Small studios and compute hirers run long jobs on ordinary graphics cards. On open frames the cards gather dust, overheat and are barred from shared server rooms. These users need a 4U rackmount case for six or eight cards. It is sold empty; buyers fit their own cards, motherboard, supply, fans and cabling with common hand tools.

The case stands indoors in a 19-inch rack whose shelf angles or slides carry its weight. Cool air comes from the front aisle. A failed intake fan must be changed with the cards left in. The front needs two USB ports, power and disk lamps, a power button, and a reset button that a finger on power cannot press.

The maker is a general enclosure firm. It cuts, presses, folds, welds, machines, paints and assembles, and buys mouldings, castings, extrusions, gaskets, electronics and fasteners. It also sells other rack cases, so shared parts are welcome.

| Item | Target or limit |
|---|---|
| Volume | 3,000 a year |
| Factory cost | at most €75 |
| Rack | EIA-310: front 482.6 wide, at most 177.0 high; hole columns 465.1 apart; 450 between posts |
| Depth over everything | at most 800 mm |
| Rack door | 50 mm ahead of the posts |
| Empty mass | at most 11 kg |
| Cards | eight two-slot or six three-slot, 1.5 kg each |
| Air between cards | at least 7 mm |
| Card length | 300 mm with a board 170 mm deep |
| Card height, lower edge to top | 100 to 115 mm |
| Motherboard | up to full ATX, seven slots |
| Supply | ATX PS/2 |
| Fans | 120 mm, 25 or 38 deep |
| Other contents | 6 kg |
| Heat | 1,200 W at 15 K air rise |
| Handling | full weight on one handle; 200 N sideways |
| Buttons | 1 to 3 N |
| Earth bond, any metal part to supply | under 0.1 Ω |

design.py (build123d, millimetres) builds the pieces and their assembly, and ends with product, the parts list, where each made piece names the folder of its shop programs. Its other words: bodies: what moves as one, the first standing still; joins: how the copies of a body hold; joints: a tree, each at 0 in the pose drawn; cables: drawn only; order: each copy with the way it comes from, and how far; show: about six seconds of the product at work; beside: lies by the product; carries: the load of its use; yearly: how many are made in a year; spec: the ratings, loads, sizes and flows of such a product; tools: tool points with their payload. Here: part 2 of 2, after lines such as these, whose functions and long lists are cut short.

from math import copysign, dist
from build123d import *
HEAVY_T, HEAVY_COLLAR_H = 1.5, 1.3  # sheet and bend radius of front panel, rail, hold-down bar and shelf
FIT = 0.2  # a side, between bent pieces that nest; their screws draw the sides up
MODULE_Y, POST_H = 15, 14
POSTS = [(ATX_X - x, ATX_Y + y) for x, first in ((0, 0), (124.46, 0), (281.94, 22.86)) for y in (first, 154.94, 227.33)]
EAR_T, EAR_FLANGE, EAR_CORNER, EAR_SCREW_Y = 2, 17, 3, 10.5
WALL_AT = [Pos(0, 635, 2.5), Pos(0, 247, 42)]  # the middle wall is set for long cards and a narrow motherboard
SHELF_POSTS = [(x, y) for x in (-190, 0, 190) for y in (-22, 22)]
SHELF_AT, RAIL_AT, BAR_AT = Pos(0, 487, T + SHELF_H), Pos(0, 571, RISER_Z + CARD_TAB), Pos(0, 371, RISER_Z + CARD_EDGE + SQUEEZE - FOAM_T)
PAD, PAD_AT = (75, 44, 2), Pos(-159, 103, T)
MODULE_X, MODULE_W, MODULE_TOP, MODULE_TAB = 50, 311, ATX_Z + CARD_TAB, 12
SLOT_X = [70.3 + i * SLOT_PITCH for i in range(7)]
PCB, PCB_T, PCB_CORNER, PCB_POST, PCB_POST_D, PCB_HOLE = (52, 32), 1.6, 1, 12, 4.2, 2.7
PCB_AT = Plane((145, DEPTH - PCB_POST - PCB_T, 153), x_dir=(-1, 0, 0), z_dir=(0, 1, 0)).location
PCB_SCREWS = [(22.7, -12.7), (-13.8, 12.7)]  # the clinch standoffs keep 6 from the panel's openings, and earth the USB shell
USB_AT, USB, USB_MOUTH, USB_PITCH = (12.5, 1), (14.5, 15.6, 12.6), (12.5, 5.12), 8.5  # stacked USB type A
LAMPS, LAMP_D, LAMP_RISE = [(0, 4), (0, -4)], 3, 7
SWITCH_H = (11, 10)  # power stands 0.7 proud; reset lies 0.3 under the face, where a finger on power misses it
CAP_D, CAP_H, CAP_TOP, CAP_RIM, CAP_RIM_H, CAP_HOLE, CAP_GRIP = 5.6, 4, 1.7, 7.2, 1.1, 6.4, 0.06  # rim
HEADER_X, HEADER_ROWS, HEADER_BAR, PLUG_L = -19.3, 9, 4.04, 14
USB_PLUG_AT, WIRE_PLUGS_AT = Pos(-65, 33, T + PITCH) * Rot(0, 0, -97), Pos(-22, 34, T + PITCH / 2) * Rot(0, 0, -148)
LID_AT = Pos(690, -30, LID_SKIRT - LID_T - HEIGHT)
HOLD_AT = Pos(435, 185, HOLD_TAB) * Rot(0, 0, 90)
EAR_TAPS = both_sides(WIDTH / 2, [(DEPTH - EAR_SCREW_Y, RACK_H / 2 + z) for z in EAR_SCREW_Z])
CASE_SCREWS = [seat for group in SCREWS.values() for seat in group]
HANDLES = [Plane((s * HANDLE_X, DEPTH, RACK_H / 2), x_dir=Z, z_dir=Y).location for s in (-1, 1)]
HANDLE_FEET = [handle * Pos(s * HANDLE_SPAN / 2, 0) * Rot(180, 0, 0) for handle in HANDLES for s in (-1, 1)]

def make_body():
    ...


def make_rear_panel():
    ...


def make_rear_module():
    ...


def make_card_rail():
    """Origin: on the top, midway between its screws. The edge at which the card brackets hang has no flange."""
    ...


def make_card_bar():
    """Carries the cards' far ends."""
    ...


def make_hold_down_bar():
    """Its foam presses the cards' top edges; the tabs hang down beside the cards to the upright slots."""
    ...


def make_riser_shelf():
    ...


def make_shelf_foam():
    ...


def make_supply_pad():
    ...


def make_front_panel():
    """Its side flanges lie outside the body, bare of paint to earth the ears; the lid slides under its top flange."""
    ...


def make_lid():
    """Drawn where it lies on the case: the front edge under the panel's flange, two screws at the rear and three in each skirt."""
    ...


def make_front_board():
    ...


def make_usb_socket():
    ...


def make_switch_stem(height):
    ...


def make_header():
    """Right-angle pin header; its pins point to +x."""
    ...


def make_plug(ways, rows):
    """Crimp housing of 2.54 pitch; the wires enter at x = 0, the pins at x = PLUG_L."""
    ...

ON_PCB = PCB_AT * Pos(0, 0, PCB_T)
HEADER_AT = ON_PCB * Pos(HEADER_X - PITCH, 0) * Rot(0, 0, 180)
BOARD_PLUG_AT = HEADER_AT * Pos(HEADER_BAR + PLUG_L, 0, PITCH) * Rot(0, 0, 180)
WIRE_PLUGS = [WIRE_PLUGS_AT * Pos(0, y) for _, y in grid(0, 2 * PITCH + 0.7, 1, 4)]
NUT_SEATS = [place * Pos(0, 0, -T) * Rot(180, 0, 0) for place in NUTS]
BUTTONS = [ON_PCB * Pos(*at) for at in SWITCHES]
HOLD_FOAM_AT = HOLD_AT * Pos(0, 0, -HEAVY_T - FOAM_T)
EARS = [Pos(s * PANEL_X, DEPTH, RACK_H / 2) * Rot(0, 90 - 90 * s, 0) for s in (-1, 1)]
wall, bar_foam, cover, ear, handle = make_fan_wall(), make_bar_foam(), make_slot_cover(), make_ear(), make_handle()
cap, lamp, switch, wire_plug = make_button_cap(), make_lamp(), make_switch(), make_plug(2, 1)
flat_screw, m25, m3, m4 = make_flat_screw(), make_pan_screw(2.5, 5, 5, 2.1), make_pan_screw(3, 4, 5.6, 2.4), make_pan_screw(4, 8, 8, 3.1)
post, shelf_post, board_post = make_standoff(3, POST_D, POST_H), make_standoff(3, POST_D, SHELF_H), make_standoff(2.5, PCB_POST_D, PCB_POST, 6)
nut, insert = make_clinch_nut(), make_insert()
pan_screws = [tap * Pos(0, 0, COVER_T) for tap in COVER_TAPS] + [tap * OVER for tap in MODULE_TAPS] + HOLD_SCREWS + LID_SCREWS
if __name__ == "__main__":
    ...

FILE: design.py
    assembly = Compound(children=[
        Location() * make_body(),  # Body-1
        Location() * make_rear_panel(),  # Rear panel-1
        Location() * make_rear_module(),  # Rear module-1
        Location() * make_front_panel(),  # Front panel-1
        *[Pos(x, MODULE_Y, MODULE_TOP) * cover for x in SLOT_X],  # Slot cover
        *[at * wall for at in WALL_AT],  # Fan wall
        RAIL_AT * make_card_rail(),  # Card rail-1
        BAR_AT * make_card_bar(),  # Card bar-1
        HOLD_AT * make_hold_down_bar(),  # Hold-down bar-1
        *[at * bar_foam for at in (BAR_AT, HOLD_FOAM_AT)],  # Bar foam
        SHELF_AT * make_riser_shelf(),  # Riser shelf-1
        SHELF_AT * make_shelf_foam(),  # Shelf foam-1
        PAD_AT * make_supply_pad(),  # Supply pad-1
        LID_AT * make_lid(),  # Lid-1
        *[at * ear for at in EARS],  # Ear
        *[at * handle for at in HANDLES],  # Handle
        *[at * insert for at in HANDLE_FEET],  # Handle insert
        *[at * Pos(0, 0, HEAVY_T) * m4 for at in HANDLE_FEET],  # Handle screw
        *[tap * Pos(0, 0, FIT + HEAVY_T + EAR_T) * m4 for tap in EAR_TAPS],  # Ear screw
        *[at * nut for at in NUT_SEATS],  # Clinch nut
        *[at * flat_screw for at in CASE_SCREWS],  # Case screw
        *[at * m3 for at in pan_screws],  # Pan screw
        *[Pos(*at) * post for at in POSTS],  # Motherboard standoff
        *[SHELF_AT * Pos(*at) * Rot(180, 0, 0) * shelf_post for at in SHELF_POSTS],  # Shelf standoff
        PCB_AT * make_front_board(),  # Front board-1
        *[ON_PCB * Pos(*at, PCB_POST) * Rot(180, 0, 0) * board_post for at in PCB_SCREWS],  # Board standoff
        *[PCB_AT * Pos(*at) * Rot(180, 0, 0) * m25 for at in PCB_SCREWS],  # Board screw
        ON_PCB * Pos(*USB_AT) * make_usb_socket(),  # USB socket-1
        ON_PCB * Pos(*LAMPS[0]) * lamp,  # Power lamp-1
        ON_PCB * Pos(*LAMPS[1]) * lamp,  # Disk lamp-1
        BUTTONS[0] * switch,  # Switch-1
        BUTTONS[0] * make_switch_stem(SWITCH_H[0]),  # Switch stem-1
        BUTTONS[1] * switch,  # Reset switch-1
        BUTTONS[1] * make_switch_stem(SWITCH_H[1]),  # Reset switch stem-1
        *[at * Pos(0, 0, height + CAP_TOP - CAP_H) * cap for at, height in zip(BUTTONS, SWITCH_H)],  # Button cap
        HEADER_AT * make_header(),  # Pin header-1
        BOARD_PLUG_AT * make_plug(HEADER_ROWS, 2),  # Board plug-1
        USB_PLUG_AT * make_plug(5, 2),  # USB plug-1
        *[at * wire_plug for at in WIRE_PLUGS],  # Wire plug
    ])
